**Background**

A metrology company supplies mould makers, gearbox plants and aerospace shops. Its customers now make parts too large for its present machines and send them out for inspection. It wants a bridge coordinate measuring machine: a program moves a touch probe over a clamped workpiece and records the points that it touches. The machine will stand in inspection rooms beside the shop floor.

**Goals**

- Probe travel of 1,500 mm across, 3,000 mm along and 1,000 mm up.
- Workpieces of up to 22 kN (about 2,240 kg).
- Room for a workpiece 1,450 mm wide and 950 mm high to pass through the bridge.
- A head and probe of up to 1.5 kg.
- 300 mm/s on each axis.
- Each axis read to 0.1 µm.
- If power or air fails, the probe must not drop and the guides must not be damaged.

**Constraints**

- About 60 machines a year. This is a premium product: accuracy and ease of service come before price, but the volume does not pay for costly tooling.
- At most 2.5 m wide, 5.1 m long and 4.0 m high, covers included, and at most 10,000 kg without a workpiece.
- Room air at 20 ± 2 °C, with some shop dust.
- Shop air of 6 to 8 bar is available.
- The company's controller stands in its own cabinet. It supplies 48 V for drives, and 24 V and 12 V for the rest.
- Probe heads have a body of 60 mm diameter that stands 38 mm up into the machine, and four M3 screws on an 82 mm circle.
- Customers' fixtures are held with M8 screws.
- Emergency stop to IEC 60204-1, stop category 1.

## Design

**What the brief asks of the structure**

The hard part is a 3 m travel read to 0.1 µm in a room that drifts by 2 °C. Forces are small, so stiffness, heat and friction set the sizes. The estimated moving masses are 243 kg for the whole bridge, 64 kg for carriage and ram, and 16 kg for the ram with its head.

**Decisions**

1. **The bridge moves and the workpiece stands still.** A moving table would need about 3 m of table plus 3 m of travel, or 6 m against the 5.1 m allowed. It would also have to accelerate 2.2 t. A bridge weighs a tenth of that.

2. **A granite table on three mounts.** The lapped table is 4,350 × 1,920 × 380 mm. Three mounts do not twist it on an uneven floor. At 9,000 kg (88 kN) the front mount takes 34 %, or 30 kN. A 22 kN workpiece in the middle of the travel adds 9.5 kN, but right over the mount it adds all 22 kN, which makes 52 kN. That would overload a 45 kN mount by 16 %, so all three are rated at 60 kN. They are bought to sink by 3 mm at most under that load, or 20 kN/mm. A 22 kN workpiece right over a jack loads the mounts with 0.57, -0.43 and 0.86 of its weight and lowers the table there by 22 × (0.57² + 0.43² + 0.86²)/20 = 1.4 mm. Two jacks, backed off by 2 mm, therefore stay clear, and catch the table if it tips. Bonded stainless inserts give the M8 threads.

3. **One narrow guide, and a free second leg.** Guiding on both table edges would span about 1,800 mm. Over that, an aluminium bridge grows 23 × 10⁻⁶ × 1,800 × 2 = 0.083 mm in 2 °C, while an air film is about 0.01 mm. So a dovetail 150 mm wide, cut in the granite, guides the driven leg alone. The slim leg has one lift pad and floats sideways. With two lift pads under the driven leg, the bridge stands on three points.

4. **Air bearings throughout.** Rolling guides add friction and ripple that the probe would record. There are 24 hard-anodised aluminium pads at 5.5 bar, each on a ball and an M12 × 1 stud that sets it. Four flank pads at 1,090 N on faces undercut by 30° pull the foot down with 4 × 1,090 × sin 30° = 2,180 N. With the weight, each lift pad carries about 1,900 N. That is 29 % of supply pressure over its 120 × 100 mm.

5. **A triangular aluminium beam.** Three ground faces, 120 mm from the centre, serve as guides and structure at once. With 12 mm walls the beam weighs 78 kg; a solid granite beam 200 mm square would weigh about 240 kg. Its second moment is √3/96 × (416⁴ − 374⁴) ≈ 1.9 × 10⁸ mm⁴. The 64 kg carriage at mid-span (1,721 mm) bends it by about 0.005 mm, which repeats and can be mapped.

6. **A hollow ram round the probe head.** The head's 60 mm body needs room, so the ram is 88 mm square with a 76 mm bore. Ten pads in two tiers, 330 mm apart, guide it. A counterweight would add another 16 kg to the carriage. Instead, an air cylinder inside the ram balances it: the area between the 25 mm bore and the 10 mm rod is 412 mm², so 157 N needs 3.8 bar.

7. **One belt drive, used three times.** A 25 mm screw with a 10 mm lead would have to turn at 1,800 rpm, but over 4 m it whips below 500 rpm. Belt stretch matters less because each scale reads the slide itself. A 5:1 stage turns a 24-tooth pulley, 120 mm round, so 300 mm/s is 750 rpm at the motor.

| Axis | To stop within the overtravel | Peak force | Continuous force |
|---|---|---|---|
| Y | 243 kg in 40 mm: 273 N | 350 N | 220 N (0.9 N·m motor) |
| X | 64 kg in 15 mm: 192 N | 250 N | 85 N (0.35 N·m) |
| Z | 16 kg in 8 mm: 90 N, plus 157 N without balance air | 350 N | 220 N (0.9 N·m) |

   The long belts are set to about 250 N a run, so the slack side stays tight at continuous force. At the 350 N peak of Y and Z, the run between slide and drive can go slack, which is to be tested. Those two belts must therefore be set above 350 N a run, and shafts and end plates worked out for it. At rest, 350 N a run puts 700 N on the pulley and 700 × 108/80 = 945 N on the nearer 6001 bearing, which is rated at about 5 kN.

8. **The flank pads take the off-centre drive.** The belt pulls beside the driven leg. With the carriage at the far end, full force twists the bridge by (64 × 1.67 + 98 × 0.86 + 11 × 1.8) × 1.44 + 350 × 0.2 ≈ 370 N·m. Over pads 710 mm apart that is 525 N at each end. Braking the carriage adds 125 N, which makes 750 N along the pad's axis. The fixed pads then see 340 to 1,840 N: always loaded, and below the estimated 2,450 N at which they ground.

9. **A sprung coupling on Y.** The belt pushes the foot through four springs on two pins. The pins pass loosely through the arm, so a belt that runs a little askew does not push the guide sideways.

10. **A brake backs up the balance air.** A 2 N·m spring-applied brake on the Z motor holds 2 × 5/0.0191 = 524 N, over three times the ram's weight. It does so through three pulleys. With one M4 set screw on a flat at each, the ram would hang on these screws, which would also have to pass up to 350 N × 19.1 mm = 6.7 N·m in driving. So a 3 mm spring pin goes through hub and shaft, drilled together, at every pulley of the three drives. At the brake's 2 × 5 = 10 N·m the pin takes 10/0.012 = 830 N on each side of the shaft, and it shears at about 3,100 N.

11. **A reservoir is to carry the pads through a stop.** A one-litre reservoir behind a non-return valve feeds them if the supply fails. At 2 l/s it falls by 0.4 bar, to 5.1 bar, in the 0.2 s that the bridge needs to stop at peak force. The beam's pads then ground at an estimated 1,500 × 5.1/5.5 = 1,390 N, against 1,340 N when all axes brake. That margin is thin and rests on an estimate, so larger beam pads or gentler braking must widen it.

12. **Heat is measured where the scales lie.** The steel tapes are bonded to granite, beam and ram, and follow them. Each of the three carries a temperature sensor.

**Cables and hoses**

Nine sockets at the rear take the controller's cables. Power, signals and air run in three lanes: through a chain in the side trough, up the driven leg, and through a second chain behind the beam. A small third chain takes the head's cable into the ram.

**Making 60 a year**

- Foot, leg core and carriage body: sand-cast A356, since patterns are affordable at this volume and dies are not.
- Beam, ram, slim leg, trough and tray: 6063 extrusions. The guide faces of beam and ram are ground.
- Brackets, saddles, pads and drive plates: milled 6061.
- End plates: laser-cut 6061.
- Deep covers: vacuum-formed ABS. Flat and simply bent ones are cut from sheet.
- Bought: granite, motors, belts, bearings, scales, readheads, chains, air unit, probe head.

**Assembly and service**

1. Set the supports, lower the granite, bond inserts and Y scale.
2. Slide the foot, with its pads backed off, onto the dovetail from the front.
3. Pin and bolt the leg core and saddles.
4. Slide the carriage onto the beam, add the X drive and slim leg, and lower the beam onto its pins.
5. Add tower frame, Z drive, ram and balance cylinder.
6. Fit the end plates, Y drive, belt and trough.
7. Lay hoses and cables, set the air gaps, square the axes.
8. Fit the head, then the covers with the stop button, test the stop circuit and map the errors.

The Y sensors lift out on a slide. The way covers come off for cleaning. A plugged hole in the slim leg gives access to the stud that levels the beam.

**Check against the brief**

- Travel 1,500 × 3,000 × 1,000 mm: met. With the long stylus straight down, the ball reaches the table about 85 mm before the stroke ends, which leaves about 915 mm of height. Without the 70 mm extension it is about 985 mm.
- Workpiece of 22 kN: met, over the mounts too. It makes 52 kN over the front one and 29 + 22 = 51 kN over a rear one, and the moving bridge adds at most 2.4 kN, against 60 kN.
- Passage of 1,450 × 950 mm: met, with about 1,640 mm between the legs and 1,106 mm under the raised head, its probe turned level.
- Head and probe of 1.5 kg: met; the balance pressure is adjustable, and 0.7 kg more than the present head needs 164 N/412 mm², or 4.0 of the 5.5 bar.
- 300 mm/s: met by calculation, with 750 rpm against about 1,500 rpm at the motors' rated power and torque.
- Reading to 0.1 µm: met by the readheads. Accuracy over the whole volume is to be tested after mapping.
- Power or air failure: for the probe, met by calculation only. Brake and pulley pins suffice amply. For the guides it isn't shown: the reservoir suffices by only 4 % on an estimated grounding load, and without power, bridge and carriage stop on braking resistors, whose stopping distances have yet to be worked out. Both brake and reservoir are to be tested.
- Size: met, at 2.20 × 4.60 × 3.59 m.
- Mass: met, at about 9,000 kg.
- 20 ± 2 °C and dust: compensation to be tested. The beam's guide faces are open and need wiping.
- Shop air: not shown at 6 bar. The pads' 5.5 bar leaves 0.5 bar for filter, regulator and hoses at 2 l/s; their losses must be added up before the air unit is ordered.
- 48/24/12 V, head mounting (60.1 mm bore, four M3 on 82 mm) and M8 fixtures (81 inserts): met.
- Stop category 1: provided for; to be tested.
- Cost: not costed.

Two more weak spots remain. The coupling springs give about 360 N/mm, so the bridge can swing on them at about 6 Hz, and the position loop must be tuned for that. With carriage and ram on their buffers, the head passes the leg's cover by only 2 mm. The rubber gives when struck, so the leg panel must be set back by at least as much as the rubber gives before release.

design.py (build123d, millimetres) builds the pieces and their assembly, and ends with product, the parts list, where each made piece names the folder of its shop programs. Its other words: bodies: what moves as one, the first standing still; joins: how the copies of a body hold; joints: a tree, each at 0 in the pose drawn; after: joints that move first; stops: copies that meet at the end of a range; couples: gears, screws, belts and cables; cables: drawn only; order: each copy with the way it comes from, and how far; show: about six seconds of the product at work; slings: cloth or cord fast to two bodies; carries: the load of its use; yearly: how many are made in a year; spec: the ratings, loads, sizes and flows of such a product; drives: what moves each axis; tools: tool points with their payload; harnesses: wires and cables with their ends, holds and runs, cut to length. Part 1 of 5:

FILE: design.py
"""Moving-bridge coordinate measuring machine, 1500 x 3000 x 1000, on air bearings."""
import math
from collections import namedtuple
from contextlib import contextmanager
from functools import cache

from build123d import *


Y_RANGE, X_RANGE, Z_RANGE = (-2550, 450), (-1171, 329), (-625, 375)  # at the buffers, ram and head still clear the cover of the foot
Y_OVERTRAVEL, X_OVERTRAVEL, Z_OVERTRAVEL = 40, 15, 8  # from limit switch to buffer; the axes brake from 300 mm/s in 32, 13 and 3

# Table: x from its left edge, z from its surface
TABLE_HEIGHT, GRANITE_T, TABLE_FRONT, TABLE_REAR = 680, 380, -3200, 1150
INSERT_D, INSERT_L, INSERT_SUNK, GLUE_GAP = 18, 40, 0.3, 0.1
GRID_START, GRID_STEP, GRID_COLUMNS, GRID_ROWS = (195, 275), 175, 9, 18
LIFT_D, LIFT_DEPTH, LIFT_X = 80, 200, (330, 1400)  # holes for lifting bars
PEDESTAL_H, PEDESTAL_R, PEDESTAL_WALL, PEDESTAL_TOP = 235, (140, 85), 14, 26
ISOLATORS_AT, JACKS_AT = [(940, -2980), (300, 0), (1580, 0)], [(300, -2550), (1580, -2550)]  # a third of the weight on each isolator
SPHERE_AT, SPHERE_H, SPHERE_D = (895, -250), 286, 25
RACK_AT = (1590, 95)
VICE_AT, VICE, RISER, RISERS_X = (470, -1265), (250, 75, 75), (40, 70, 125), (12, 198)

# Y guide: x from the middle of the dovetail
GUIDE_X, WAY_TOP, WAY_HALF, WAY_NECK, WAY_UNDERCUT = 1845, -64, 75, 35, 30
GROOVE_WALL, GROOVE_FLOOR, WAY_END, FLANK_PAD_Z = -145, -164, 1030, -100
RAIL_X, RAIL_TOP = (105, 161), 4
TROUGH_X, TROUGH_SHOULDER, TROUGH_FLOOR, TROUGH_T, TROUGH_SCREW_Z = 235, -40, -306, 4, -340
TROUGH_GAP = 3  # to each end plate: the belt draws the plates in, and aluminium grows more than granite
TROUGH_Y = (TABLE_FRONT + TROUGH_GAP, TABLE_REAR - TROUGH_GAP)
TROUGH_SCREWS_Y = range(TABLE_FRONT + 125, TABLE_REAR, 800)
SHELF_T, SHELF_EDGE, PLATE_T = 6, 175, 12
SIDE_COVER_HOLE = 7.8  # takes up the scatter of a row of screws 4 m long
END_SCREWS = [(-190, -200), (-10, -190), (-10, -300)]
SOCKETS_AT = [(130, -248), (164, -248), (198, -248), (96, -282), (130, -282), (164, -282), (96, -248), (198, -282), (62, -236)]
HOSE_HOLE, FILTER_AT, STOP_BUTTON_AT = (58, -270), (-335, -270), (-90, -60)
RESERVOIR_AT, RESERVOIR_D, RESERVOIR_L, RESERVOIR_AXIS = (-85, -270), 100, 170, 55
BUTTON_STAYS = [(STOP_BUTTON_AT[0] + i * 22, STOP_BUTTON_AT[1] - i * 24) for i in (-1, 1)]  # take a blow on the stop button
HOOD_SCREWS = {side: [(-190, -60), (200, -180), (40, -35), *more] for side, more in ((-1, [(-190, -290), *BUTTON_STAYS]), (1, [(-190, -165)]))}
HOOD_RIM, HOOD_DEPTH = [(-245, -400), (245, -400), (245, -36), (165, 11), (-245, 11)], 95
HOOD_HEM = {-1: -340, 1: -205}  # the rear hood ends above the sockets
BELLOWS_X, BELLOWS_Z, PLEATS, CLOTH_T = (-141, 103), (-39, 1), 50, 0.6

# Air bearings: heights from the guide face
FILM, PAD_T, PAD_EDGE, GROOVE_INSET = 0.01, 18, 0.8, 9
POCKET_D, PORT_X, JET_D, JET_L, GALLERY_SLOPE = 14.2, 26, 0.4, 2.5, 8
LEAD_IN_L, LEAD_IN_ANGLE = 1.1, 20  # ISO 3601-2, for the keeper ring
# At 5.5 bar each pad floats on 0.006 or more under its load and bows by less than 0.004; its groove is too small to make it hammer
Pad = namedtuple("Pad", "length width t pocket groove")
PADS = {
    "Lift pad": Pad(120, 100, 32, 12, 0.2),  # carries 1900 N, and grounds at 3900
    "Flank pad": Pad(120, 70, 28, 13.6, 0.16),  # 1090 N, 2450
    "Leg pad": Pad(130, 48, 32, 12, 0.13),  # 500 to 1100 N, 1800
    "Guide pad": Pad(90, 48, 24, 12, 0.13),  # 460 to 870 N and 1340 when all axes brake, 1500
    "Ram pad": Pad(70, 38, PAD_T, 12, 0.1),  # 280 N, 800
}
# DIN 2093 discs 14 x 7.2, guided by the pocket
Stack = namedtuple("Stack", "t nested series height")
STACKS = {
    "Flank spring stack": Stack(0.8, 2, 2, 3.5),  # 1090 N
    "Beam spring stack": Stack(0.8, 1, 2, 1.9),  # 550 N
    "Ram spring stack": Stack(0.5, 1, 3, 1.8),  # 280 N
}
BALL_D, SEAT_CONE, STUD_CONE, SEAT_H, SPRUNG_SEAT_H = 8, 4.5, 4.2, 5.5, 3.6
CARRIER, FITTING_H, FITTING_HOLE = (20, 34), 16.7, 11
STUD_D, STUD_L, STUD_NOSE, STUD_HEXAGON = 12, 33, (10.8, 3.7), (8, 5)
KEEPER_CORD, KEEPER_GROOVE_D, KEEPER_LIP = 2.5, 9.8, 0.7

# Foot and leg core
FOOT_Y, FOOT_HALF, FOOT_PADS_Y = (-390, 447), 130, (-330, 380)
FOOT_Z = tuple(WAY_TOP + PADS["Lift pad"].t - PAD_T + z for z in CARRIER)
RIB_X, RIB_ROOT, RIB_CREST, RIB_HOLES_Y, RIB_HOLE_Z, HOSE_DROP = 58, 15.5, 12, (-150, 100, 200), 40, (92, 80)
RIB_Y, CROSS_RIB_Y, CROSS_RIB_H = (-345, 405), 50, 50
FLANK_L, FLANK_SCREW, FLANK_HEEL = 80, (95, 25), 82
DOWEL_D, DOWEL_L, DOWEL_TIGHT, DOWEL_EASY = 8, 20, 7.98, 8.02
DIAMOND_D, DIAMOND_LAND, DIAMOND_FLANK = 7.95, 2, 30  # the two holes of a pair may differ by 0.14 in their distance
LEG_DOWEL_Y, SADDLE_DOWELS_Y, SADDLE_DOWEL_S, SLIM_DOWELS_S = 150, (70, 170), -45, (-20, -75)
LEG_Y, LEG_Z, LEG_H, LEG_HALF, LEG_WALL, LEG_FLANGE, LEG_BOLT_Y = 90, 150, 970, 75, 10, 22, 180
LEG_LOW, LEG_HIGH, LEG_SOLE = (-140, 150), (-85, 145), 194
LEG_BRIDGES, LEG_MANIFOLD, LEG_BOARD = [(-60, 110), (60, 620)], (60, 150), (0, 340)
SADDLE_X, SADDLE_W, SADDLE_Y, SADDLE_BOLTS_Y, SADDLE_SEAT = 79, 70, (5, 272), (35, 205), 40
BEAM_BOLT_X, BEAM_BOLTS_S, BEAM_BOLT_SEAT = 100, (15, -110), 33
ARM_Y, ARM_T, ARM_SCREWS_X, ARM_BOTTOM = -100, 20, (93, 119), -150
SPRING_X, SPRING_L, SPRING_D, SPRING_WIRE, PIN_L, YOKE_BAR, YOKE_SPINE = 21, 27, 16, 3, 100, 12, 18
FRAME_W, FRAME_T, FRAME_SCREW, BLOCK_GRIP = 60, 2, 80, 8.5

# Covers
WALL, DRAFT, SEAM = 3, 2, 0.3
LEG_COVER = [(-391, -30), (448, -30), (448, 155), (328, 187), (308, 1290), (-27, 1290), (-119, 173), (-391, 78)]
LEG_COVER_R = [14, 14, 12, 16, 14, 14, 16, 12]
LEG_COVER_X, LEG_SEAM, LEG_HEM, LEG_TOP_GAP = (-122, 147), -105, 8, 12
TOE_X, TOE_SCREW, PANEL_SCREWS = 13, (50, 32), [(-165, 22), (230, 22), (110, 1150)]
TOE_PLATE_R, TOE_PLATE_TOP, TOE_PLATE_T = 98, 64, 1.5

# Slim leg
SLIM_AT, SLIM, SLIM_WALL, SLIM_HEM = (45, 125), (60, 220), 5, 4
SLIM_HEAD_Z, SLIM_HEAD_SCREWS, SLIM_SHOE_SCREWS, SLIM_HOSE_Z = 1140, [(-30, 1158), (85, 1158)], [(-70, 41), (70, 41)], 1110
SLIM_PLAY = 0.8  # head and shoe seat on the wall that they are screwed to and stand clear of the others
ACCESS_Z, ACCESS_D = 56, 50  # lets two spanners reach the stud that levels the beam

# Beam: an equilateral triangle. A face is named by the angle of its normal from +y; on it s runs across and n outward
BEAM_Y, BEAM_Z, BEAM_START, BEAM_END, BEAM_R, BEAM_CORNER = 108, 1333, -10, 1975, 120, 22
FRONT, LOWER, REAR = 135, 255, 15
BEAM_WALL, BEAM_SCREW_R = 12, 204
CAP_RIM, CAP_R = [(-251, -67), (165, -179), (300, -120), (300, 222), (38, 222)], [30, 70, 70, 34, 30]
CAP_DEPTH, BLISTER_DEPTH = {-1: 78, 1: 135}, {-1: 70, 1: 108}
BELT_HOOD, BELT_SLOT, BELT_HOOD_T = [(34, 2.5), (-18, 40), (-116, 40)], (22, 30), 2.5
BELT_HOOD_GAP = 1  # so that the end plates seat on the beam alone
BELT_HOOD_X = (BEAM_START + BELT_HOOD_GAP, BEAM_END - BELT_HOOD_GAP)
BELT_COVER_SCREWS = [(x, 42) for x in (BEAM_START + 12, BEAM_START + 30, BEAM_END - 30, BEAM_END - 12)]
BLANKING_SCREWS = [(FRONT, 5, 68), (FRONT, 5, 95), (LOWER, 190, 0)]  # close the threads of the transport locks
SCALE_W, DATUM_CLAMP_X = 8, 570
BELT_LIP_SCREWS = [(BEAM_END / 2 + k * 480, -106) for k in range(-2, 3)]
BELT_HOOD_HOLE = 5.1  # takes up the scatter of a row of screws 2 m long
X_BELT_S, X_BELT_N = -40, 18
TRAY_X, TRAY_Z, TRAY_S, TRAY_SCREWS_X = (4, 1800), -100, 112, range(100, 1800, 400)

# Carriage: x and y from the ram's axis, z from the beam's centre
RAM_X, RAM_AHEAD = 1345, 340
RAM_W, RAM_BOTTOM = 88, -544
RAM_L, RAM_BORE, RAM_SCREW = 1539, 76, 35
RAM_TOP = RAM_BOTTOM + RAM_L
BOX_IN, BOX_OUT = RAM_W / 2 + CARRIER[0], RAM_W / 2 + CARRIER[1]
WEB_X, BODY_Z, TIERS, PAIR_X = (BOX_IN + BOX_OUT) / 2, (-157, 268), (-115, 215), 23
BAR_X, BAR_W, BAR_BACK, BAR_PADS_X, BAR_SCREW_S = (-144, 240), 44, 44, (-98, 194), 12
BAR_CARRIER, BAR_GRIP, PAD_ROOM = tuple(PADS["Guide pad"].t - PAD_T + z for z in CARRIER), 12, PADS["Guide pad"].length / 2 + 2
BARS, SHORT_BAR_S = [(FRONT, -145), (LOWER, 145), (REAR, -110)], 100
WINDOW_AT, WINDOW_D, WEB_MANIFOLD, WEB_BOARDS, REGULATOR_AT = (165, 160), 70, (130, 250), [(-38, 45), (-38, 125)], (45, -25)
FINGER_X, FINGER_BLADE, BASE_SCREWS_Y, SHROUD_SCREW_Y = 115, (23.4, 27.4), (-68, 175), -40
SHROUD_X, SHROUD_TOP, SHROUD_BOTTOM, SHROUD_KNEE, SHROUD_SLOPE, SHROUD_R = (-150, 250), 212, -180, 200, 37, (30, 55)
SHROUD_ENDS, CHEEK_T, CHEEK_LIP, CHEEK_JAW = (360, 190), 10, 5, 215
TOWER_X, TOWER_HALF, TOWER_NOSE_Y, TOWER_R, TOWER_SEAM = 27, 135, -50, 129, 191
TOWER_TOP, TOWER_CROWN, VENT, VENTS_Z = 1575, 35, (170, 8), range(1380, 1481, 20)
COLLAR_W, COLLAR_T, COLLAR_EDGE = 12, 6, 5
HUMP_AT, HUMP_R, HUMP_HALF, HUMP_HEM = (165, 49), 363, 129, 216
BASE_TOP, POST, POST_L, POSTS_AT, POST_SCREW = BODY_Z[1] + PLATE_T, (45, 20), 1230, [(78, -49, 0), (-68, 118.5, 90)], 12
POST_TOP = BASE_TOP + POST_L
Z_BELT_X, Z_SHAFT_Y, Z_SENSOR_Z, Z_SCALE_Y, TOWER_STAY_Z, TOWER_SCREWS_X = -15, 125, 310, 24, 480, (-45, 95)
REAR_COVER_Y, REAR_COVER_T, REAR_COVER_R, REAR_SCREWS = (425, 597), 1.5, 4, [(-40, 75), (40, 75)]
BARREL_D, BARREL_BORE, BARREL_L, ROD_D, ROD_L, PISTON_Z = 30, 25, 1100, 10, 1230, 300
ADAPTER_T, HEAD_D, HEAD_DROP, KNUCKLE_L, EXTENSION_L, PROBE_L, STYLUS_L = 5, 64, 33, 29, 70, 32, 86
HEAD_FLANGE, HEAD_BODY, HEAD_PCD = (89, 3.5), (60, 38), 82

# Drive unit, the same on each axis: z along the shaft, x toward the motor, +y the mounting edge
MOTOR_X, MOTOR_D, MOTOR_PCD, LARGE_MOTOR_L, SMALL_MOTOR_L = 103.5, 63, 50, 135, 95
HOUSING_D, PILLOW_Z, PILLOW_T, PILLOW_FOOT, PILLOW_SCREW = 38, 70, 14, 10, 38
DRIVE_T, DRIVE_EDGE, DRIVE_SCREWS_X, HOUSING_PCD, BEARING_SPAN = 10, 55, (0, 90), 48, 80
SHAFT_D, SHAFT_END, HUB_L, FLANGE_T, TOOTH_FACE, BELT_W, BELT_PLANE = 12, -41, 8, 1.5, 17, 15, 112
PULLEY_MID = HUB_L + FLANGE_T + TOOTH_FACE / 2
PULLEY_PIN = 3  # through hub and shaft, square to the set screw
BELT_TEETH, BELT_PITCH, BELT_R, BELT_T = 24, 5, 18.53, 1.7  # HTD 5M
WHEEL_TEETH, WHEEL_R, PINION_TEETH, PINION_R = 80, 37.82, 16, 7.26  # HTD 3M
IDLER_EDGE, IDLER_SEAT, IDLER_SCREW, ECCENTRICITY = 28, -14, (14, -42), 4
CLAMP, CLAMP_SCREWS, CLAMP_TEETH, CLAMP_PAIR = (30, 33, 4), (18, 25), 6, 62
SEAL_BORE, SEAL_GROOVE, ROD_SEAL_D, ROD_GROOVE, BAND_BORE, BAND_GROOVE, ROD_END = 19, (9, 13), 16, (-20, -16), 22, (3, 7), (8, 11)
BRAKE_D, BRAKE_L, BRAKE_PCD, BRAKE_LEAD_Z = 56, 32, 48, 22

# Sensors, stops, air and cable ways
SENSOR_Z, SENSOR_REACH, SENSOR_SCREW, SWITCH_AT, X_SCALE_S, Y_SENSOR_Y = (16.2, 22.2), 63, (15, 32), (14, -14), 60, 60
SLIDE_X, SLIDE_T, SLIDE_SCREW, SENSOR_NOTCH = (-130, -82), 8, (-91, 15), (-102, -20, 100)
FLAG_L = {"Limit flag": 30, "Long limit flag": 60}  # a switch stays tripped all the way into the buffer
STOP, STOP_SCREW, BUFFER_Z, STOP_ROD_D, STOP_ROD_AT = (16, 44, 44), 14, 38, 30, (-112, -62)
BUFFER_L, CARRIAGE_BUFFER_L, BRIDGE_BUFFER_L = 10, 25, 30
MANIFOLD, OUTLETS, OUTLET_STEP, MANIFOLD_SCREW = (150, 26, 16), 9, 14, (63, -11)
OUTLET_Y = 10
BRIDGE_H, BRIDGE_SCREW, LANE, LANE_H, MOUNT_H, CLINCH_D = 7, 29, 16, 14, 4.5, 5.4
WIDE_HOLE, NARROW_HOLE, TRAY_HOSE_Y, TOWER_HOSE_AT = 25, 14, 170, (60, -85)
CHAIN_W, CHAIN_H, CHAIN_T, CHAIN_R, CHAIN_SPARE = 64, 25, 1.5, 62.5, 100
Y_CHAIN_X, Y_CHAIN_END, X_CHAIN_Y = 112, -150, 212
Z_CHAIN_AT, Z_CHAIN_R, RAM_LEAD_AT, GROMMET = (-18, -71), 48, (-19, 19), (13, 9)
Y_CHAIN_FIXED, X_CHAIN_FIXED, Z_CHAIN_FIXED = Y_CHAIN_END + sum(Y_RANGE) / 2, RAM_X + sum(X_RANGE) / 2, RAM_TOP + sum(Z_RANGE) / 2 + 30
CHAIN_TIE = 25
TROUGH_BRIDGES_Y, TRAY_BRIDGES_X = (800, -150, Y_CHAIN_FIXED + CHAIN_TIE), (1740, X_CHAIN_FIXED + CHAIN_TIE)
HANGER_Z = TRAY_Z + 2 * CHAIN_R + CHAIN_H
BOARD, BOARD_T, BOARD_HOLES, BOARD_LIFT = (70, 50), 1.6, (62, 42), 6

# ISO metric threads: coarse pitch, clearance hole, ISO 4762 head, hexagon key
PITCH = {2: 0.4, 3: 0.5, 4: 0.7, 5: 0.8, 6: 1, 8: 1.25, 10: 1.5}
CLEAR = {3: 3.4, 4: 4.5, 5: 5.5, 6: 6.6, 8: 9, 10: 11}
HEAD = {3: 5.5, 4: 7, 5: 8.5, 6: 10, 8: 13, 10: 16}
KEY = {2: 2, 3: 2.5, 4: 3, 5: 4, 6: 5, 8: 6, 10: 8}
SCREW_FLANGE = {5: (11.8, 1)}  # ISO 7380-2
G18, G18_PITCH = 9.73, 0.907  # ISO 228 G1/8

X, Y, Z = Vector(1, 0, 0), Vector(0, 1, 0), Vector(0, 0, 1)
UP, DOWN = (Align.CENTER, Align.CENTER, Align.MIN), (Align.CENTER, Align.CENTER, Align.MAX)
CUT = Mode.SUBTRACT


def tan(degrees):
    return math.tan(math.radians(degrees))


def frame(origin, z, x=None):
    """A place whose z points out of a face."""
    return Plane(origin, x_dir=x, z_dir=z).location


def face(angle, x=0, s=0, n=0):
    """A place on one of the beam's faces."""
    return Rot(angle - 90, 0, 0) * Pos(x, s, BEAM_R + n)


def across(angle, s, n, ahead=0):
    """The same place in the beam's cross-section."""
    p = face(angle, 0, s, n).position
    return p.Y + ahead, p.Z


def under_beam(y):
    """Height of the beam's lower face over the table."""
    y0, z0 = across(LOWER, 0, 0, BEAM_Y)
    return BEAM_Z + z0 - (y - y0) * tan(270 - LOWER)


def grid(dx, dy, z=0):
    return [Pos(i * dx / 2, j * dy / 2, z) for i in (-1, 1) for j in (-1, 1)]


def ring(pcd, count, z=0, start=45):
    return [Rot(0, 0, start + k * 360 / count) * Pos(pcd / 2, 0, z) for k in range(count)]


def each(places, pattern):
    return [a * b for a in places for b in pattern]


def behind(places, pad):
    """A thick pad's carrier stands further from the guide face."""
    return each(places, [Pos(0, 0, PADS[pad].t - PAD_T)])


FLIP = Rot(180, 0, 0)

# Frames of the sub-assemblies
TABLE = Pos(0, 0, TABLE_HEIGHT)
GUIDE = TABLE * Pos(GUIDE_X, 0, 0)
LEG = GUIDE * Pos(0, LEG_Y, LEG_Z)
SLIM_LEG = TABLE * Pos(*SLIM_AT)
BEAM = TABLE * Pos(0, BEAM_Y, BEAM_Z)
CARRIAGE = BEAM * Pos(RAM_X, -RAM_AHEAD, 0)
ON_BEAM = Pos(0, RAM_AHEAD, 0)
HEAD_CENTRE = CARRIAGE * Pos(0, 0, RAM_BOTTOM - HEAD_DROP)

# Places that two mating pieces share
Y_BELT_X, Y_SHAFT_Z = 197, -85  # the large pulley turns well under the rear bellows
Y_DRIVE = frame((Y_BELT_X - BELT_PLANE, TABLE_REAR - DRIVE_EDGE, Y_SHAFT_Z), X, -Z)
X_DRIVE = face(FRONT, BEAM_END + PLATE_T + DRIVE_EDGE, X_BELT_S, X_BELT_N - BELT_PLANE) * Rot(0, 0, 90)
Z_DRIVE = frame((Z_BELT_X + BELT_PLANE, Z_SHAFT_Y, BASE_TOP + DRIVE_EDGE), -X, Y)
Y_SPAN = TABLE_FRONT - TABLE_REAR + DRIVE_EDGE + IDLER_EDGE
X_SPAN = BEAM_END - BEAM_START + 2 * PLATE_T + DRIVE_EDGE + IDLER_EDGE
Z_SPAN = DRIVE_EDGE + IDLER_EDGE - POST_L
Y_IDLER, X_IDLER, Z_IDLER = (d * Pos(0, s, BELT_PLANE) * Rot(0, 0, 180) for d, s in ((Y_DRIVE, Y_SPAN), (X_DRIVE, X_SPAN), (Z_DRIVE, Z_SPAN)))
DRIVE_HOLES = [frame((x, DRIVE_EDGE, -DRIVE_T / 2), Y) for x in DRIVE_SCREWS_X]
PILLOW_HOLES = [frame((i * PILLOW_SCREW, DRIVE_EDGE, PILLOW_Z), -Y) for i in (-1, 1)]
IDLER_HOLES = [frame((i * IDLER_SCREW[0], IDLER_EDGE, IDLER_SCREW[1]), Y) for i in (-1, 1)]
SENSOR_HOLES = [frame((i * SENSOR_SCREW[0], SENSOR_REACH, SENSOR_SCREW[1]), -Y) for i in (-1, 1)]
STOP_HOLES = [Pos(0, i * STOP_SCREW) for i in (-1, 1)]
BRIDGE_HOLES = [Pos(i * BRIDGE_SCREW, 0) for i in (-1, 1)]
MANIFOLD_HOLES = [Pos(i * MANIFOLD_SCREW[0], MANIFOLD_SCREW[1]) for i in (-1, 1)]
MANIFOLD_OUTLETS = [frame(((k - OUTLETS // 2) * OUTLET_STEP, OUTLET_Y, MANIFOLD[2] / 2), Y) for k in range(OUTLETS)]
MANIFOLD_ENDS = [frame((i * MANIFOLD[0] / 2, 0, MANIFOLD[2] / 2), X * i) for i in (-1, 1)]
STOP_ROD_L = FOOT_PADS_Y[0] - FLANK_L / 2 + Y_RANGE[0] - Y_OVERTRAVEL - BRIDGE_BUFFER_L - TABLE_FRONT
X_LEFT_BUFFER = face(REAR, BEAM_START, BARS[2][1], BUFFER_Z) * Rot(0, 90, 0)
X_RIGHT_STOP = face(REAR, RAM_X + BAR_X[1] + X_RANGE[1] + X_OVERTRAVEL + CARRIAGE_BUFFER_L + STOP[0] / 2, BARS[2][1]) * Rot(0, 0, 180)
Z_STOPS = [frame((POSTS_AT[0][0], POSTS_AT[0][1] + POST[1] / 2, RAM_TOP + z + end + i * (Z_OVERTRAVEL + BUFFER_L + STOP[0] / 2)), Y, Z * -i) for i, z, end in zip((-1, 1), (0, PLATE_T), Z_RANGE)]
Y_SENSOR = frame((GROOVE_WALL, Y_SENSOR_Y, FOOT_Z[1] - SENSOR_REACH), X, Y)
SLIDE_HOLES = [Pos(SLIDE_SCREW[0], Y_SENSOR_Y + i * SLIDE_SCREW[1], FOOT_Z[1]) for i in (-1, 1)]
X_SENSOR = ON_BEAM * face(LOWER, 0, X_SCALE_S)
Z_SENSOR = frame((RAM_W / 2, Z_SCALE_Y, Z_SENSOR_Z), X, Z)
TOP_INSERTS = [Pos(GRID_START[0] + i * GRID_STEP, GRID_START[1] - j * GRID_STEP) for i in range(GRID_COLUMNS) for j in range(GRID_ROWS) if (i + j) % 2]
END_INSERTS = {i: [frame((GUIDE_X + x, y, z), Y * i) for x, z in END_SCREWS] for i, y in ((-1, TABLE_FRONT), (1, TABLE_REAR))}
SIDE_INSERTS = [frame((GUIDE_X + WAY_NECK, y, TROUGH_SCREW_Z), X) for y in TROUGH_SCREWS_Y]
FILTER = frame((GUIDE_X + FILTER_AT[0], TABLE_REAR, FILTER_AT[1]), Y, X)
FILTER_HOLES, FILTER_PORTS = [Pos(i * 22, -90) for i in (-1, 1)], [frame((-62, 0, 42), -X), frame((55, 0, 42), X)]
RESERVOIR = frame((RESERVOIR_AT[0], PLATE_T, RESERVOIR_AT[1]), Y, X)
RESERVOIR_HOLES = [Pos(i * (RESERVOIR_L / 2 + 8), 0) for i in (-1, 1)]
RESERVOIR_PORTS = [frame((i * RESERVOIR_L / 2, 0, RESERVOIR_AXIS), X * i) for i in (-1, 1)]
INSERTS = TOP_INSERTS + END_INSERTS[-1] + END_INSERTS[1] + SIDE_INSERTS + each([FILTER], FILTER_HOLES)
SHELF_HOLES = [frame((SHELF_EDGE - 12, y, TROUGH_FLOOR - SHELF_T), -Z) for y in TROUGH_SCREWS_Y]
LIFT_HOLES = [frame((x, y, -GRANITE_T / 2), Y * i) for x in LIFT_X for i, y in ((-1, TABLE_FRONT), (1, TABLE_REAR))]
FLANK = Pos(WAY_HALF + (FLANK_PAD_Z - WAY_TOP) * tan(WAY_UNDERCUT), 0, FLANK_PAD_Z) * Rot(0, 90 + WAY_UNDERCUT, 0) * Rot(0, 0, 90)
FLANK_BRACKETS = [Pos(0, y) * Rot(0, 0, turn) for y in FOOT_PADS_Y for turn in (0, 180)]
FLANK_HOLES = [Pos(FLANK_SCREW[0], i * FLANK_SCREW[1], FOOT_Z[0]) for i in (-1, 1)]
LIFT_PADS = [frame((0, y, WAY_TOP), Z, Y * i) for i, y in zip((1, -1), FOOT_PADS_Y)]
YOKE = Pos(Y_BELT_X, ARM_Y, Y_DRIVE.position.Z + BELT_R + BELT_T / 2)
YOKE_GAP = ARM_T / 2 + SPRING_L
YOKE_PINS = [frame((i * SPRING_X, 0, 0), Y) for i in (-1, 1)]
YOKE_CLAMPS = [frame((0, i * (PIN_L / 2 + 10 + CLAMP[0] / 2), BELT_T / 2), -Z, Y) for i in (1, -1)]
CLAMP_ROW = [Pos(i * (CLAMP_PAIR - CLAMP[0]) / 2, 0) for i in (-1, 1)]
FOOT_DOWELS = [Pos(i * RIB_X, i * LEG_DOWEL_Y) for i in (-1, 1)]
LEG_DOWELS = [Pos(i * RIB_X, y - LEG_Y, LEG_H) for i in (-1, 1) for y in SADDLE_DOWELS_Y]
END_FRAMES = [frame((sum(BELLOWS_X) / 2, y, 0), Z, X * i) for i, y in zip((-1, 1), FOOT_Y)]
FRAME_HOLES = [frame((i * FRAME_SCREW, 0, sum(FOOT_Z) / 2), Y) for i in (-1, 1)]
COVER_BLOCKS = [Pos(TOE_X, y - i * (WALL + (TOE_X - LEG_SEAM) * tan(DRAFT))) * Rot(0, 0, 90 - 90 * i - i * DRAFT) for i, (y, _) in zip((-1, 1), LEG_COVER)]
BLOCK_HOLES = [frame((i * 20, -8, FOOT_Z[1]), -Z) for i in (-1, 1)]
TOE_HOLES = [frame((i * TOE_SCREW[0], 0, TOE_SCREW[1]), Y) for i in (-1, 1)]
PANEL_HOLES = [frame((LEG_COVER_X[0] + WALL, y, z), -X) for y, z in PANEL_SCREWS]
SHELL_STAY = frame((LEG_COVER_X[1] - WALL, *PANEL_SCREWS[2]), X)
LEG_TIES = [frame((LEG_HALF, y, z), X, Y) for y, z in LEG_BRIDGES]
LEG_AIR, LEG_PCB = frame((LEG_HALF, *LEG_MANIFOLD), X, -Z), frame((LEG_HALF, *LEG_BOARD), X, -Z)
SADDLE_TIE = frame((0, SADDLE_Y[1], SADDLE_SEAT / 2), Y, X)
TROUGH_TIES = [Pos(Y_CHAIN_X, y, TROUGH_FLOOR) for y in TROUGH_BRIDGES_Y]
TRAY_TIES = [frame((x, X_CHAIN_Y, TRAY_Z), Z, Y) for x in TRAY_BRIDGES_X]
ARM_TIE = frame((Y_CHAIN_X, Y_CHAIN_END + CHAIN_TIE, ARM_BOTTOM - 6), -Z, X)
HANGER_TIE = frame((CHAIN_TIE, RAM_AHEAD + X_CHAIN_Y, HANGER_Z), -Z, Y)
BEAM_END_HOLES = [Rot(a + 90, 0, 0) * frame((0, 0, BEAM_SCREW_R), X) for a in (FRONT, LOWER, REAR)]
CAP_HOLES = [frame((0, CAP_RIM[2][0] - WALL, z), Y) for z in (-50, 160)] + [frame((0, 130, CAP_RIM[3][1] - WALL), Z)]
BAR_PLACES = [ON_BEAM * face(a, 0, s) for a, s in BARS]
SHORT_BAR = ON_BEAM * face(FRONT, 0, SHORT_BAR_S)
BAR_PADS = [Pos(BAR_PADS_X[0], 0) * Rot(0, 0, 180), Pos(BAR_PADS_X[1], 0)]
BAR_HOLES = each(grid(2 * WEB_X, 2 * BAR_SCREW_S, BAR_BACK), [FLIP])
FINGER_HOLES, HANGER_HOLES = ([Pos(x + i * half, 0, BAR_BACK) for i in (-1, 1)] for x, half in ((FINGER_X, 15), (0, 35)))
WEB_AIR = [frame((i * BOX_OUT, *WEB_MANIFOLD), X * i, Y * -i) for i in (1, -1)]
WEB_PCBS = [frame((BOX_OUT, y, z), X, Y) for y, z in WEB_BOARDS]
WEB_TIE, LEAD_HOLE = frame((BOX_OUT, 302, 232), X, Z), frame((BOX_OUT, 98, -134), X)
REGULATOR, REGULATOR_HOLES = frame((BOX_OUT, *REGULATOR_AT), X, Y), [Pos(0, i * 12) for i in (-1, 1)]
BASE_HOLES = [Pos(i * WEB_X, y, BODY_Z[1]) for i in (-1, 1) for y in BASE_SCREWS_Y]
SHROUD_HOLES = [frame((i * WEB_X, SHROUD_SCREW_Y, BODY_Z[0]), -Z) for i in (-1, 1)]
POSTS = [Pos(x, y) * Rot(0, 0, turn) for x, y, turn in POSTS_AT]
POST_HOLES = [Pos(i * POST_SCREW, 0) for i in (-1, 1)]
TOWER_HOLES = [frame((x, TOWER_SEAM, POST_TOP + PLATE_T / 2), Y) for x in TOWER_SCREWS_X]
TOWER_STAY = frame((POSTS_AT[1][0], TOWER_SEAM, TOWER_STAY_Z), Y)
NOSE_HOLE = frame((TOWER_X, TOWER_NOSE_Y - TOWER_R + WALL, POST_TOP + PLATE_T / 2), -Y)
Z_CHAIN = frame((Z_CHAIN_AT[0] + 2 * Z_CHAIN_R, Z_CHAIN_AT[1], Z_CHAIN_FIXED), -X, -Z)
Z_CHAIN_LUGS = [frame(Z_CHAIN.position + (0, 12, 5), -Y, -Z), frame((Z_CHAIN_AT[0] - 13, Z_CHAIN_AT[1], RAM_TOP), -Z, X)]
HEAD_HOLES = each(ring(HEAD_PCD, 4, -ADAPTER_T, 0), [FLIP])
LUG_Y = Z_SHAFT_Y - BELT_R - BELT_T
LUG_HOLES = [frame((Z_BELT_X + i * 5, LUG_Y - 20, 0), -Z) for i in (-1, 1)]


def ram_pads(normal, shift=0):
    """The lower and the upper pad on one face of the ram."""
    return [frame(normal * RAM_W / 2 + Vector(shift, 0, z), normal, Z * i) for i, z in zip((1, -1), TIERS)]


FIXED_RAM_PADS = ram_pads(-X) + ram_pads(Y, -PAIR_X) + ram_pads(Y, PAIR_X)
SPRUNG_RAM_PADS = ram_pads(X) + ram_pads(-Y)


# ---------------------------------------------------------------- features

def block(x0, x1, y0, y1, z0, z1, mode=Mode.ADD):
    with Locations((x0, y0, z0)):
        Box(x1 - x0, y1 - y0, z1 - z0, align=Align.MIN, mode=mode)


def disc(d, z0, z1, mode=Mode.ADD, at=Pos()):
    with Locations(at * Pos(0, 0, z0)):
        Cylinder(d / 2, z1 - z0, align=UP, mode=mode)


def holes(places, d, z0, z1):
    with Locations(*each(places, [Pos(0, 0, z0)])):
        Cylinder(d / 2, z1 - z0, align=UP, mode=CUT)


def tapped(places, d, depth):
    """Blind threads into a face, with the tap drill two pitches deeper."""
    holes(places, d, -depth, 0)
    holes(places, round(d - PITCH[d] + 0.01, 1), -depth - 2 * PITCH[d], 0)


def blind(places, d, depth):
    """Plain holes into a face, with the drill's point."""
    holes(places, d, -depth, 0)
    with Locations(*each(places, [Pos(0, 0, -depth)])):
        Cone(0, d / 2, 0.3 * d, align=DOWN, mode=CUT)


def stud_holes(places):
    """The M12 x 1 thread of a pad's stud, and the hole in which its air fitting keeps it from turning."""
    holes(places, STUD_D, CARRIER[0] - 1, CARRIER[1] + 2)
    holes(each(places, [Pos(PORT_X, 0)]), FITTING_HOLE, CARRIER[0] - 1, CARRIER[1] + 2)


def outline(points, radii=0):
    """A polygon with a radius at each corner."""
    radii = radii if isinstance(radii, list) else [radii] * len(points)
    if sum(a[0] * b[1] - a[1] * b[0] for a, b in zip(points, points[1:] + points[:1])) < 0:
        points, radii = points[::-1], radii[::-1]
    with BuildSketch() as shape:
        Polygon(*points, align=None)
        for point, radius in zip(points, radii):
            if radius:
                fillet(shape.vertices().sort_by_distance((*point, 0))[0], radius)
    return shape.sketch


def rectangle(x0, x1, y0, y1, radius=0):
    return outline([(x0, y0), (x1, y0), (x1, y1), (x0, y1)], radius)


def hexagon(flats):
    with BuildSketch() as shape:
        RegularPolygon(flats / 2, 6, major_radius=False)
    return shape.sketch


def triangle(inradius, corner):
    with BuildSketch() as shape:
        RegularPolygon(2 * inradius, 3, rotation=REAR + 60)
        fillet(shape.vertices(), corner)
    return shape.sketch


def inset(points, gaps):
    """The polygon with each side moved to its left by its gap."""
    ways = [(Vector(b) - Vector(a)).normalized() for a, b in zip(points, points[1:] + points[:1])]
    moved = [Vector(p) + (ways[k] * gaps[k - 1] - ways[k - 1] * gaps[k]) / ways[k - 1].cross(ways[k]).Z for k, p in enumerate(points)]
    return [(p.X, p.Y) for p in moved]


def inner_radii(points, radii, wall):
    turns = [(Vector(p) - Vector(points[k - 1])).cross(Vector(points[(k + 1) % len(points)]) - Vector(p)).Z for k, p in enumerate(points)]
    return [r and r - math.copysign(wall, turn) for r, turn in zip(radii, turns)]


def strip(points, radii, t):
    """The section of a folded sheet or an open extrusion; the wall lies to the left of the line through the points."""
    ends = [Vector(p) + Z.cross((Vector(b) - Vector(a)).normalized()) * t for p, a, b in ((points[0], *points[:2]), (points[-1], *points[-2:]))]
    other = [tuple(ends[0])[:2], *inset(points, [t] * len(points))[1:-1], tuple(ends[1])[:2]]
    radii = [0, *radii, 0]
    return outline(points + other[::-1], radii + inner_radii(points, radii, t)[::-1])


def tub(plane, rim, radii, depth, edge, wall=0, skirt=0, drafts=None):
    """A drafted body from its rim on the plane to a flat face with a round edge; with a wall, the room inside it."""
    slopes, way = [tan(d) for d in drafts or [DRAFT] * len(rim)], math.copysign(1, depth)
    sections = [plane.offset(way * z) * outline(inset(rim, [s * z + wall * math.hypot(1, s) for s in slopes]), inner_radii(rim, radii, wall)) for z in (-skirt, abs(depth) - wall)]
    with BuildPart() as body:
        loft(sections, ruled=True)
        fillet(body.faces().sort_by(Axis((0, 0, 0), plane.z_dir * way))[-1].edges(), edge - wall)
    return body.part


def cast_body(points, radii, half):
    """A body parted at x = 0, with a degree of draft to each side; the outline is that of its flat sides."""
    middle = inset(points, [-half * tan(1.1)] * len(points))
    with BuildPart() as body:
        loft([Plane.YZ.offset(x) * outline(p, radii) for x, p in ((-half, points), (0, middle), (half, points))], ruled=True)
    return body.part


# ---------------------------------------------------------------- table

def make_granite():
    neck_z = WAY_TOP - (WAY_HALF - WAY_NECK) / tan(WAY_UNDERCUT)
    guide = [(WAY_NECK, -GRANITE_T), (WAY_NECK, neck_z), (WAY_HALF, WAY_TOP), (-WAY_HALF, WAY_TOP), (-WAY_NECK, neck_z), (-WAY_NECK, GROOVE_FLOOR), (GROOVE_WALL, GROOVE_FLOOR), (GROOVE_WALL, 0)]
    section = outline([(0, 0), (0, -GRANITE_T)] + [(GUIDE_X + x, z) for x, z in guide], [3, 3, 3, 5, 3, 3, 5, 0, 0, 3])
    with BuildPart() as stone:
        extrude(Plane.XZ.offset(-TABLE_REAR) * section, TABLE_REAR - TABLE_FRONT)
        block(GUIDE_X + WAY_NECK, GUIDE_X + WAY_HALF, WAY_END, TABLE_REAR, GROOVE_FLOOR, 0, CUT)  # room for the drive
        holes(INSERTS, INSERT_D + GLUE_GAP, -INSERT_L - INSERT_SUNK, 0)
        holes(LIFT_HOLES, LIFT_D, -LIFT_DEPTH, 0)
    return stone.part


@cache
def make_table_insert():
    r = INSERT_D / 2
    with BuildPart() as insert:
        # the groove keys the epoxy
        revolve(Plane.XZ * outline([(0, 0), (r, 0), (r, -28), (r - 1, -28), (r - 1, -30), (r, -30), (r, -INSERT_L), (0, -INSERT_L)]))
        tapped([Pos()], 8, 20)
    return insert.part


def blanking_plug(d, length):
    with BuildPart() as plug:
        disc(d + 6, 0, 2)
        disc(d, -length, 0)
        disc(d - 4, -length, 0, CUT)
    return plug.part


@cache
def make_lifting_plug():
    return blanking_plug(LIFT_D, 15)


def make_access_plug():
    """Two barbed tongues snap in behind the wall, above the shoe."""
    r, wall = ACCESS_D / 2, -SLIM_WALL - 0.1
    with BuildPart() as plug:
        revolve(Plane.XZ * outline([(0, 0), (r - 2, 0), (r - 2, wall - 4), (r - 0.3, wall - 4), (r + 0.5, wall - 0.5), (r, wall), (r, 0), (r + 3, 0), (r + 3, 2), (0, 2)]))
        with Locations(*[(0, i * (r + 5), wall + 2) for i in (-1, 1)]):
            Box(2 * ACCESS_D, ACCESS_D, 10, align=DOWN, mode=CUT)
    return plug.part


def pedestal_cone():
    low, high = PEDESTAL_R
    with BuildPart() as cone:
        revolve(Plane.XZ * outline([(0, 0), (low, 0), (high, PEDESTAL_H), (0, PEDESTAL_H)], [0, 0, 20, 0]))
    return cone.part


def pedestal_hollow():
    (low, high), top = PEDESTAL_R, PEDESTAL_H - PEDESTAL_TOP
    with BuildPart() as hollow:
        revolve(Plane.XZ * outline([(0, 0), (low - PEDESTAL_WALL, 0), (high - 8, top), (0, top)], [0, 0, 12, 0]))
    return hollow.part


@cache
def make_pedestal():
    with BuildPart() as pedestal:
        add(pedestal_cone())
        add(pedestal_hollow(), mode=CUT)
        disc(24, 0, PEDESTAL_H, CUT)  # M24
    return pedestal.part


@cache
def make_isolator():
    with BuildPart() as mount:
        revolve(Plane.XZ * outline([(0, 0), (96, 0), (96, -25), (100, -25), (100, -38), (30, -45), (12, -45), (12, -105), (0, -105)]))
    return mount.part


@cache
def make_safety_jack():
    with BuildPart() as jack:
        disc(70, -12, 0)
        extrude(Pos(0, 0, -30) * hexagon(36), 18)
        disc(24, -105, -30)
    return jack.part


def shelf_section():
    return strip([(WAY_NECK + SHELF_T, TROUGH_SCREW_Z - 20), (WAY_NECK + SHELF_T, TROUGH_FLOOR - SHELF_T), (SHELF_EDGE, TROUGH_FLOOR - SHELF_T)], [3], SHELF_T)


def make_chain_shelf():
    with BuildPart() as shelf:
        extrude(Plane.XZ.offset(-TROUGH_Y[1]) * shelf_section(), TROUGH_Y[1] - TROUGH_Y[0])
        holes(each([Pos(-GUIDE_X, 0)], SIDE_INSERTS), CLEAR[8], 0, SHELF_T)
        holes(each(TROUGH_TIES, BRIDGE_HOLES), 4, -SHELF_T, 0)
        holes(SHELF_HOLES, 5, -SHELF_T, 0)
    return shelf.part


def side_cover_section():
    bottom = TROUGH_FLOOR - SHELF_T - TROUGH_T
    return strip([(SHELF_EDGE - 24, bottom), (TROUGH_X, bottom), (TROUGH_X, TROUGH_SHOULDER), (RAIL_X[1], RAIL_TOP), (RAIL_X[0], RAIL_TOP)], [50, 30, 12], TROUGH_T)


def make_side_cover():
    with BuildPart() as cover:
        extrude(Plane.XZ.offset(-TROUGH_Y[1]) * side_cover_section(), TROUGH_Y[1] - TROUGH_Y[0])
        holes(SHELF_HOLES, SIDE_COVER_HOLE, 0, TROUGH_T)
    return cover.part


def table_end_plate(side):
    with BuildPart() as plate:
        extrude(Plane.XZ * outline([(-230, -325), (TROUGH_X, -325), (TROUGH_X, TROUGH_SHOULDER), (RAIL_X[1], RAIL_TOP), (-230, RAIL_TOP)], [10, 30, 30, 30, 30]), -PLATE_T)
        holes([frame((x, 0, z), Y) for x, z in END_SCREWS + [STOP_ROD_AT]], CLEAR[8], 0, PLATE_T)
        holes([frame((x, 0, z), Y) for x, z in HOOD_SCREWS[side]], 5, 0, PLATE_T)
        holes([frame((HOSE_HOLE[0], 0, HOSE_HOLE[1]), Y)], WIDE_HOLE, 0, PLATE_T)
    return plate.part


def make_rear_plate():
    with BuildPart() as plate:
        add(table_end_plate(1))
        holes(each([Pos(0, -TABLE_REAR) * Y_DRIVE], DRIVE_HOLES), CLEAR[6], 0, PLATE_T)
        holes(each([Pos(0, -TABLE_REAR) * Y_DRIVE], PILLOW_HOLES), 6, -PLATE_T, 0)
        holes([frame((x, 0, z), Y) for x, z in SOCKETS_AT], 16, 0, PLATE_T)  # M16 x 1.5
        holes(each([RESERVOIR], RESERVOIR_HOLES), 5, -PLATE_T, 0)
    return plate.part


def make_front_plate():
    with BuildPart() as plate:
        add(table_end_plate(-1))
        holes(each([Pos(0, PLATE_T - TABLE_FRONT) * Y_IDLER], IDLER_HOLES), CLEAR[6], 0, PLATE_T)
    return plate.part


def hood_form(side, wall=0, skirt=0):
    return tub(Plane.XZ, HOOD_RIM, [24, 24, 40, 40, 24], -side * HOOD_DEPTH, 20, wall, skirt, [3] * len(HOOD_RIM))


def hood(side):
    with BuildPart() as shell:
        add(hood_form(side, skirt=-SEAM))
        add(hood_form(side, WALL, 1), mode=CUT)
        split(bisect_by=Plane.XY.offset(HOOD_HEM[side]))
        holes([frame((x, side * HOOD_DEPTH, z), Y * side) for x, z in HOOD_SCREWS[side]], CLEAR[5], -WALL, 0)
    return shell.part


def make_rear_hood():
    return hood(1)


STOP_BUTTON = frame((STOP_BUTTON_AT[0], -HOOD_DEPTH, STOP_BUTTON_AT[1]), -Y, X)


def button_hole():
    """IEC 60947-5-1 mounting hole with its keyway."""
    with BuildSketch() as hole:
        Circle(22.3 / 2)
        add(rectangle(-1.8, 1.8, 0, 14, 1.5))
    return STOP_BUTTON * hole.sketch


def make_front_hood():
    with BuildPart() as shell:
        add(hood(-1))
        extrude(button_hole(), -WALL, mode=CUT)
    return shell.part


def bellows(length):
    """Pleated cloth between two flat end leaves. With its stiffeners it closes to 125, in a room of 153 at the buffer, and opens to 3400 for a span of 3240."""
    # the stiffeners, on which it glides along the dovetail, are left off
    step, (low, high) = length / (2 * PLEATS), BELLOWS_Z
    rise = CLOTH_T * math.hypot(step, high - low) / step
    folds = [(k * step, (low, high - rise)[k % 2]) for k in range(2 * PLEATS + 1)]
    with BuildPart() as cover:
        extrude(Plane.YZ.offset(BELLOWS_X[0]) * outline(folds + [(y, z + rise) for y, z in folds[::-1]]), BELLOWS_X[1] - BELLOWS_X[0])
        for y in (0, length - CLOTH_T):
            block(*BELLOWS_X, y, y + CLOTH_T, *BELLOWS_Z)
    return cover.part


def make_front_bellows():
    return bellows(FOOT_Y[0] - FRAME_W - TABLE_FRONT)


def make_rear_bellows():
    return bellows(TABLE_REAR - FOOT_Y[1] - FRAME_W)


def make_sphere_stand():
    with BuildPart() as stand:
        revolve(Plane.XZ * outline([(0, 0), (49, 0), (43, 100), (25, 158), (0, 158)], [0, 2, 150, 5, 0]))
        for turn in (0, 120, 240):  # flutes for the fingers
            extrude(Rot(0, 0, turn - 25) * (Plane.XZ.offset(28) * rectangle(-11, 11, 18, 105, 10)), 25, mode=CUT)
        disc(8, -16, 0)  # M8
    return stand.part


def make_reference_sphere():
    with BuildPart() as sphere:
        disc(34, 158, 164)
        disc(12, 164, 190)
        disc(8, 220, SPHERE_H)
        for z, d in ((206, 54), (SPHERE_H, SPHERE_D)):
            with Locations((0, 0, z)):
                Sphere(d / 2)
    return sphere.part


def make_rack_base():
    with BuildPart() as base:
        extrude(rectangle(-105, 105, -170, 170, 45), 70)
        fillet(base.edges().group_by(Axis.Z)[-1], 10)
        extrude(Pos(0, 0, 32) * rectangle(-108, 108, -173, 173, 48), 26)  # bumper band
    return base.part


def make_stylus_rack():
    with BuildPart() as rack:
        revolve(Plane.XZ * outline([(0, 70), (24, 70), (24, 195), (12, 200), (12, 225), (7, 230), (7, 288), (0, 288)]))
        block(-35, 25, -125, 115, 288, 310)
        for k in range(6):  # docking ports
            extrude(Pos(0, -105 + 40 * k, 288) * rectangle(-45, -17, -7, 7, 6), 22, mode=CUT)
    return rack.part


# ---------------------------------------------------------------- air bearings

def make_riser():
    length, width, height = RISER
    with BuildPart() as riser:
        extrude(Plane.XZ * outline([(0, 0), (length + 15, 0), (length + 15, 20), (length, 20), (length, height), (0, height)]), width / 2, both=True)
        holes([frame((length / 2, 0, z), Y) for z in (20, height - 15)], 10, -width, width)
        holes(each([frame((0, 0, height / 2), X, Y)], grid(45, 60)), 6, 0, length)
    return riser.part


def make_vice():
    length, width, height = VICE
    spindle = frame((0, 0, 58), X)
    with BuildPart() as vice:
        block(0, length, -width / 2, width / 2, 0, 40)
        block(35, length - 35, -8, 8, 30, 40, CUT)
        for x0, x1 in ((0, 35), (144, 198), (length - 35, length)):
            block(x0, x1, -width / 2, width / 2, 40, height)
        disc(20, -40, 144, at=spindle)
        disc(45, -70, -40, at=spindle)
    return vice.part


def gallery_mouth(pad):
    """The gallery is drilled from the pad's end, past the port and under the pocket, to the jet in the middle."""
    return Pos(0, 0, JET_L) * Rot(0, 90 - GALLERY_SLOPE, 0) * Pos(0, 0, pad.length / 2)


def groove_lines(pad):
    """The ring that spreads the air, and the groove across it that the jet feeds."""
    a, b = pad.length / 2 - GROOVE_INSET, pad.width / 2 - GROOVE_INSET
    return rectangle(-a, a, -b, b, 4).wire(), Edge.make_line((0, -b), (0, b))

def air_pad(pad):
    port, mouth, g = [Pos(PORT_X, 0, pad.t)], [gallery_mouth(pad)], pad.groove
    with BuildPart() as body:
        with BuildSketch():
            RectangleRounded(pad.length, pad.width, 6)
        extrude(amount=pad.t)
        chamfer(body.edges().group_by(Axis.Z)[0], PAD_EDGE)  # leads the guide in
        for path in groove_lines(pad):
            across_it = Plane(path @ 0, x_dir=Z, z_dir=path % 0)
            sweep(across_it * outline([(g, 0), (-g, 2 * g), (-g, -2 * g)]), path, mode=CUT)
        disc(POCKET_D, pad.t - pad.pocket, pad.t, CUT)
        with Locations((0, 0, pad.t)):
            Cone(POCKET_D / 2, POCKET_D / 2 + LEAD_IN_L * tan(LEAD_IN_ANGLE), LEAD_IN_L, align=DOWN, mode=CUT)
        tapped(port, 5, 6)
        holes(port, 2.5, JET_L + PORT_X * tan(GALLERY_SLOPE) - pad.t, 0)
        holes(mouth, 5, -6.5, 2)  # M5 for the plug
        blind(mouth, 4.2, pad.length / 2 - PORT_X + 4)
        blind(mouth, 2.2, pad.length / 2 + 1)
        disc(JET_D, 0, JET_L, CUT)  # 2 to 5 l/min
    return body.part


@cache
def make_lift_pad():
    return air_pad(PADS["Lift pad"])


@cache
def make_flank_pad():
    return air_pad(PADS["Flank pad"])


@cache
def make_leg_pad():
    return air_pad(PADS["Leg pad"])


@cache
def make_guide_pad():
    return air_pad(PADS["Guide pad"])


@cache
def make_ram_pad():
    return air_pad(PADS["Ram pad"])


def seat(d, height):
    r = d / 2
    with BuildPart() as cup:
        revolve(Plane.XZ * outline([(1.5, -height), (r - 0.4, -height), (r, 0.4 - height), (r, 0), (SEAT_CONE, 0), (1.5, 1.5 - SEAT_CONE)]))
    return cup.part


@cache
def make_ball_seat():
    return seat(POCKET_D + 0.03, SEAT_H)


@cache
def make_sprung_seat():
    return seat(POCKET_D - 0.04, SPRUNG_SEAT_H)


def disc_springs(t, nested, series, height):
    """Disc springs as they stand under preload."""
    step, t = height / series, nested * t
    with BuildPart() as stack:
        for k in range(series):
            a, b = (14 / 2, 7.2 / 2)[::-1 if k % 2 else 1]
            land, z = math.copysign(0.3, b - a), k * step
            revolve(Plane.XZ * outline([(a, z), (a + land, z), (b, z + step - t), (b, z + step), (b - land, z + step), (a, z + t)]))
    return stack.part


@cache
def make_flank_spring_stack():
    return disc_springs(*STACKS["Flank spring stack"])


@cache
def make_beam_spring_stack():
    return disc_springs(*STACKS["Beam spring stack"])


@cache
def make_ram_spring_stack():
    return disc_springs(*STACKS["Ram spring stack"])


@cache
def make_pivot_ball():
    with BuildPart() as ball:
        Sphere(BALL_D / 2)
    return ball.part


@cache
def make_bearing_stud():
    r, nose, shoulder, (flats, hexagon_l) = STUD_D / 2, STUD_NOSE[0] / 2, STUD_NOSE[1], STUD_HEXAGON
    with BuildPart() as stud:
        revolve(Plane.XZ * outline([(0, STUD_CONE), (STUD_CONE, 0), (nose - 0.3, 0), (nose, 0.3), (nose, shoulder), (r, shoulder), (r, STUD_L - hexagon_l), (0, STUD_L - hexagon_l)]))
        revolve(Plane.XZ * rectangle(KEEPER_GROOVE_D / 2, r, KEEPER_LIP, shoulder), mode=CUT)
        extrude(Pos(0, 0, STUD_L) * hexagon(flats), -hexagon_l)  # an open spanner sets it from the side
    return stud.part


@cache
def make_keeper_ring():
    """Squeezed between the stud's groove and the pocket, it keeps a pad and its ball on the stud while there is no guide."""
    with BuildPart() as keeper:
        Torus((KEEPER_GROOVE_D + POCKET_D) / 4, KEEPER_CORD / 2)
    return keeper.part


@cache
def make_manifold():
    length, width, t = MANIFOLD
    with BuildPart() as bar:
        block(-length / 2, length / 2, OUTLET_Y - width, OUTLET_Y, 0, t)
        holes(MANIFOLD_ENDS[:1], 8.8, -length, 0)
        holes(MANIFOLD_ENDS, G18, -9, 0)
        holes(MANIFOLD_OUTLETS, 5, -OUTLET_Y + 2.5, 0)
        holes(MANIFOLD_HOLES, CLEAR[4], 0, t)
    return bar.part


def push_in(thread, thread_l, body, height, hose):
    with BuildPart() as fitting:
        disc(thread, -thread_l, 0)
        disc(body, 0, height - 2.2)
        disc(body - 1.5, height - 2.2, height)
        disc(hose, 3, height, CUT)
        extrude(Pos(0, 0, -thread_l) * hexagon(hose * 0.625), thread_l + 3, mode=CUT)
    return fitting.part


@cache
def make_hose_fitting():
    return push_in(5, 4, 10, FITTING_H, 4)


@cache
def make_main_fitting():
    return push_in(G18, 6, 14, 20, 8)


def screw_plug(thread, thread_l, head):
    with BuildPart() as plug:
        disc(thread, -thread_l, 0)
        disc(head, 0, 3)
        extrude(Pos(0, 0, 3) * hexagon(round(thread) / 2), -3, mode=CUT)
    return plug.part


@cache
def make_outlet_plug():
    return screw_plug(5, 4, 8)


def make_end_plug():
    return screw_plug(G18, 6, 14)


def make_filter_regulator():
    """Stands on its bracket at z = 0; the air runs along x, and the bowl hangs toward +y."""
    with BuildPart() as unit:
        block(-32, 32, -100, 20, 0, 3)
        block(-62, 55, -20, 20, 3, 62)
        disc(26, 20, 38, at=frame((-42, 0, 42), -Y))  # knob of the shut-off valve
        disc(34, 20, 95, at=frame((0, 0, 42), Y))
        disc(28, 20, 65, at=frame((0, 0, 42), -Y))
        block(27, 51, -55, -20, 28, 56)  # pressure switch, ahead of the non-return valve
        disc(30, 62, 76)  # gauge
        holes(FILTER_PORTS, G18, -9, 0)  # ISO 228 G1/8
        holes(FILTER_PORTS, 6, -60, 0)
        holes(FILTER_HOLES, CLEAR[8], 0, 3)
    return unit.part


def make_air_reservoir():
    """Keeps the pads afloat for over a second if the supply fails."""
    r, half = RESERVOIR_D / 2, RESERVOIR_L / 2
    axis = Axis((0, 0, RESERVOIR_AXIS), X)
    with BuildPart() as tank:
        extrude(rectangle(-half - 15, half + 15, -10, 10, 4), 3)
        block(-40, 40, -10, 10, 0, RESERVOIR_AXIS)
        for radius, end, mode in ((r, half, Mode.ADD), (r - 2, half - 9, CUT)):
            revolve(Pos(axis.position) * rectangle(-end, end, 0, radius, [0, 0, 30, 30]), axis, mode=mode)
        holes(RESERVOIR_PORTS, G18, -9, 0)
        holes(RESERVOIR_HOLES, CLEAR[5], 0, 3)
    return tank.part


REGULATOR_PORTS = [frame((i * 8, 17, 14), Y) for i in (1, -1)]


def make_balance_regulator():
    with BuildPart() as unit:
        block(-17, 17, -17, 17, 0, 28)
        disc(26, 17, 45, at=frame((0, 0, 14), -Y))
        disc(16, 45, 62, at=frame((0, 0, 14), -Y))
        holes(REGULATOR_HOLES, CLEAR[4], 0, 28)
        holes(REGULATOR_PORTS, 5, -6, 0)
    return unit.part


# ---------------------------------------------------------------- foot and legs

def cross_rib():
    """Keeps the flank pads' preload from bending the sole."""
    with BuildPart() as rib:
        extrude(rectangle(-115, 115, -18, 18), -1)
        loft([rectangle(-108, 108, -11, 11, 6), Pos(0, 0, CROSS_RIB_H) * rectangle(-80, 80, -9, 9, 6)], ruled=True)
        fillet(rib.faces().filter_by(Plane.XY).sort_by(Axis.Z)[1].inner_wires()[0].edges(), 4)
    return rib.part


def foot_casting(stock=0):
    """A sole with two ribs along it and one across beside each pair of flank brackets, drawn from the sand upward."""
    (y0, y1), z0, (notch_x, notch_y0, notch_y1) = FOOT_Y, FOOT_Z[0] - stock, SENSOR_NOTCH
    sole = [(-FOOT_HALF, y0 - 2), (FOOT_HALF, y0 - 2), (FOOT_HALF, -80), (82, -80), (82, 110), (FOOT_HALF, 110), (FOOT_HALF, y1 + 2), (-FOOT_HALF, y1 + 2),
            (-FOOT_HALF, notch_y1), (notch_x, notch_y1), (notch_x, notch_y0), (-FOOT_HALF, notch_y0)]
    with BuildPart() as foot:
        loft([Pos(0, 0, z) * outline(inset(sole, [(z - FOOT_Z[0]) * tan(DRAFT)] * len(sole)), 10) for z in (z0, FOOT_Z[1])], ruled=True)
        for x in (-RIB_X, RIB_X):
            root = rectangle(x - RIB_ROOT, x + RIB_ROOT, *RIB_Y, 10)
            loft([Pos(0, 0, FOOT_Z[1]) * root, Pos(0, 0, LEG_Z + 3) * rectangle(x - RIB_CREST, x + RIB_CREST, LEG_Y - LEG_SOLE, LEG_Y + LEG_SOLE, 10)], ruled=True)
        top = foot.faces().filter_by(Plane.XY).filter_by_position(Axis.Z, FOOT_Z[1] - 0.1, FOOT_Z[1] + 0.1)[0]
        fillet([edge for wire in top.inner_wires() for edge in wire.edges()], 5)
        with Locations(*[(0, y + i * CROSS_RIB_Y, FOOT_Z[1]) for i, y in zip((1, -1), FOOT_PADS_Y)]):
            add(cross_rib())
    return foot.part
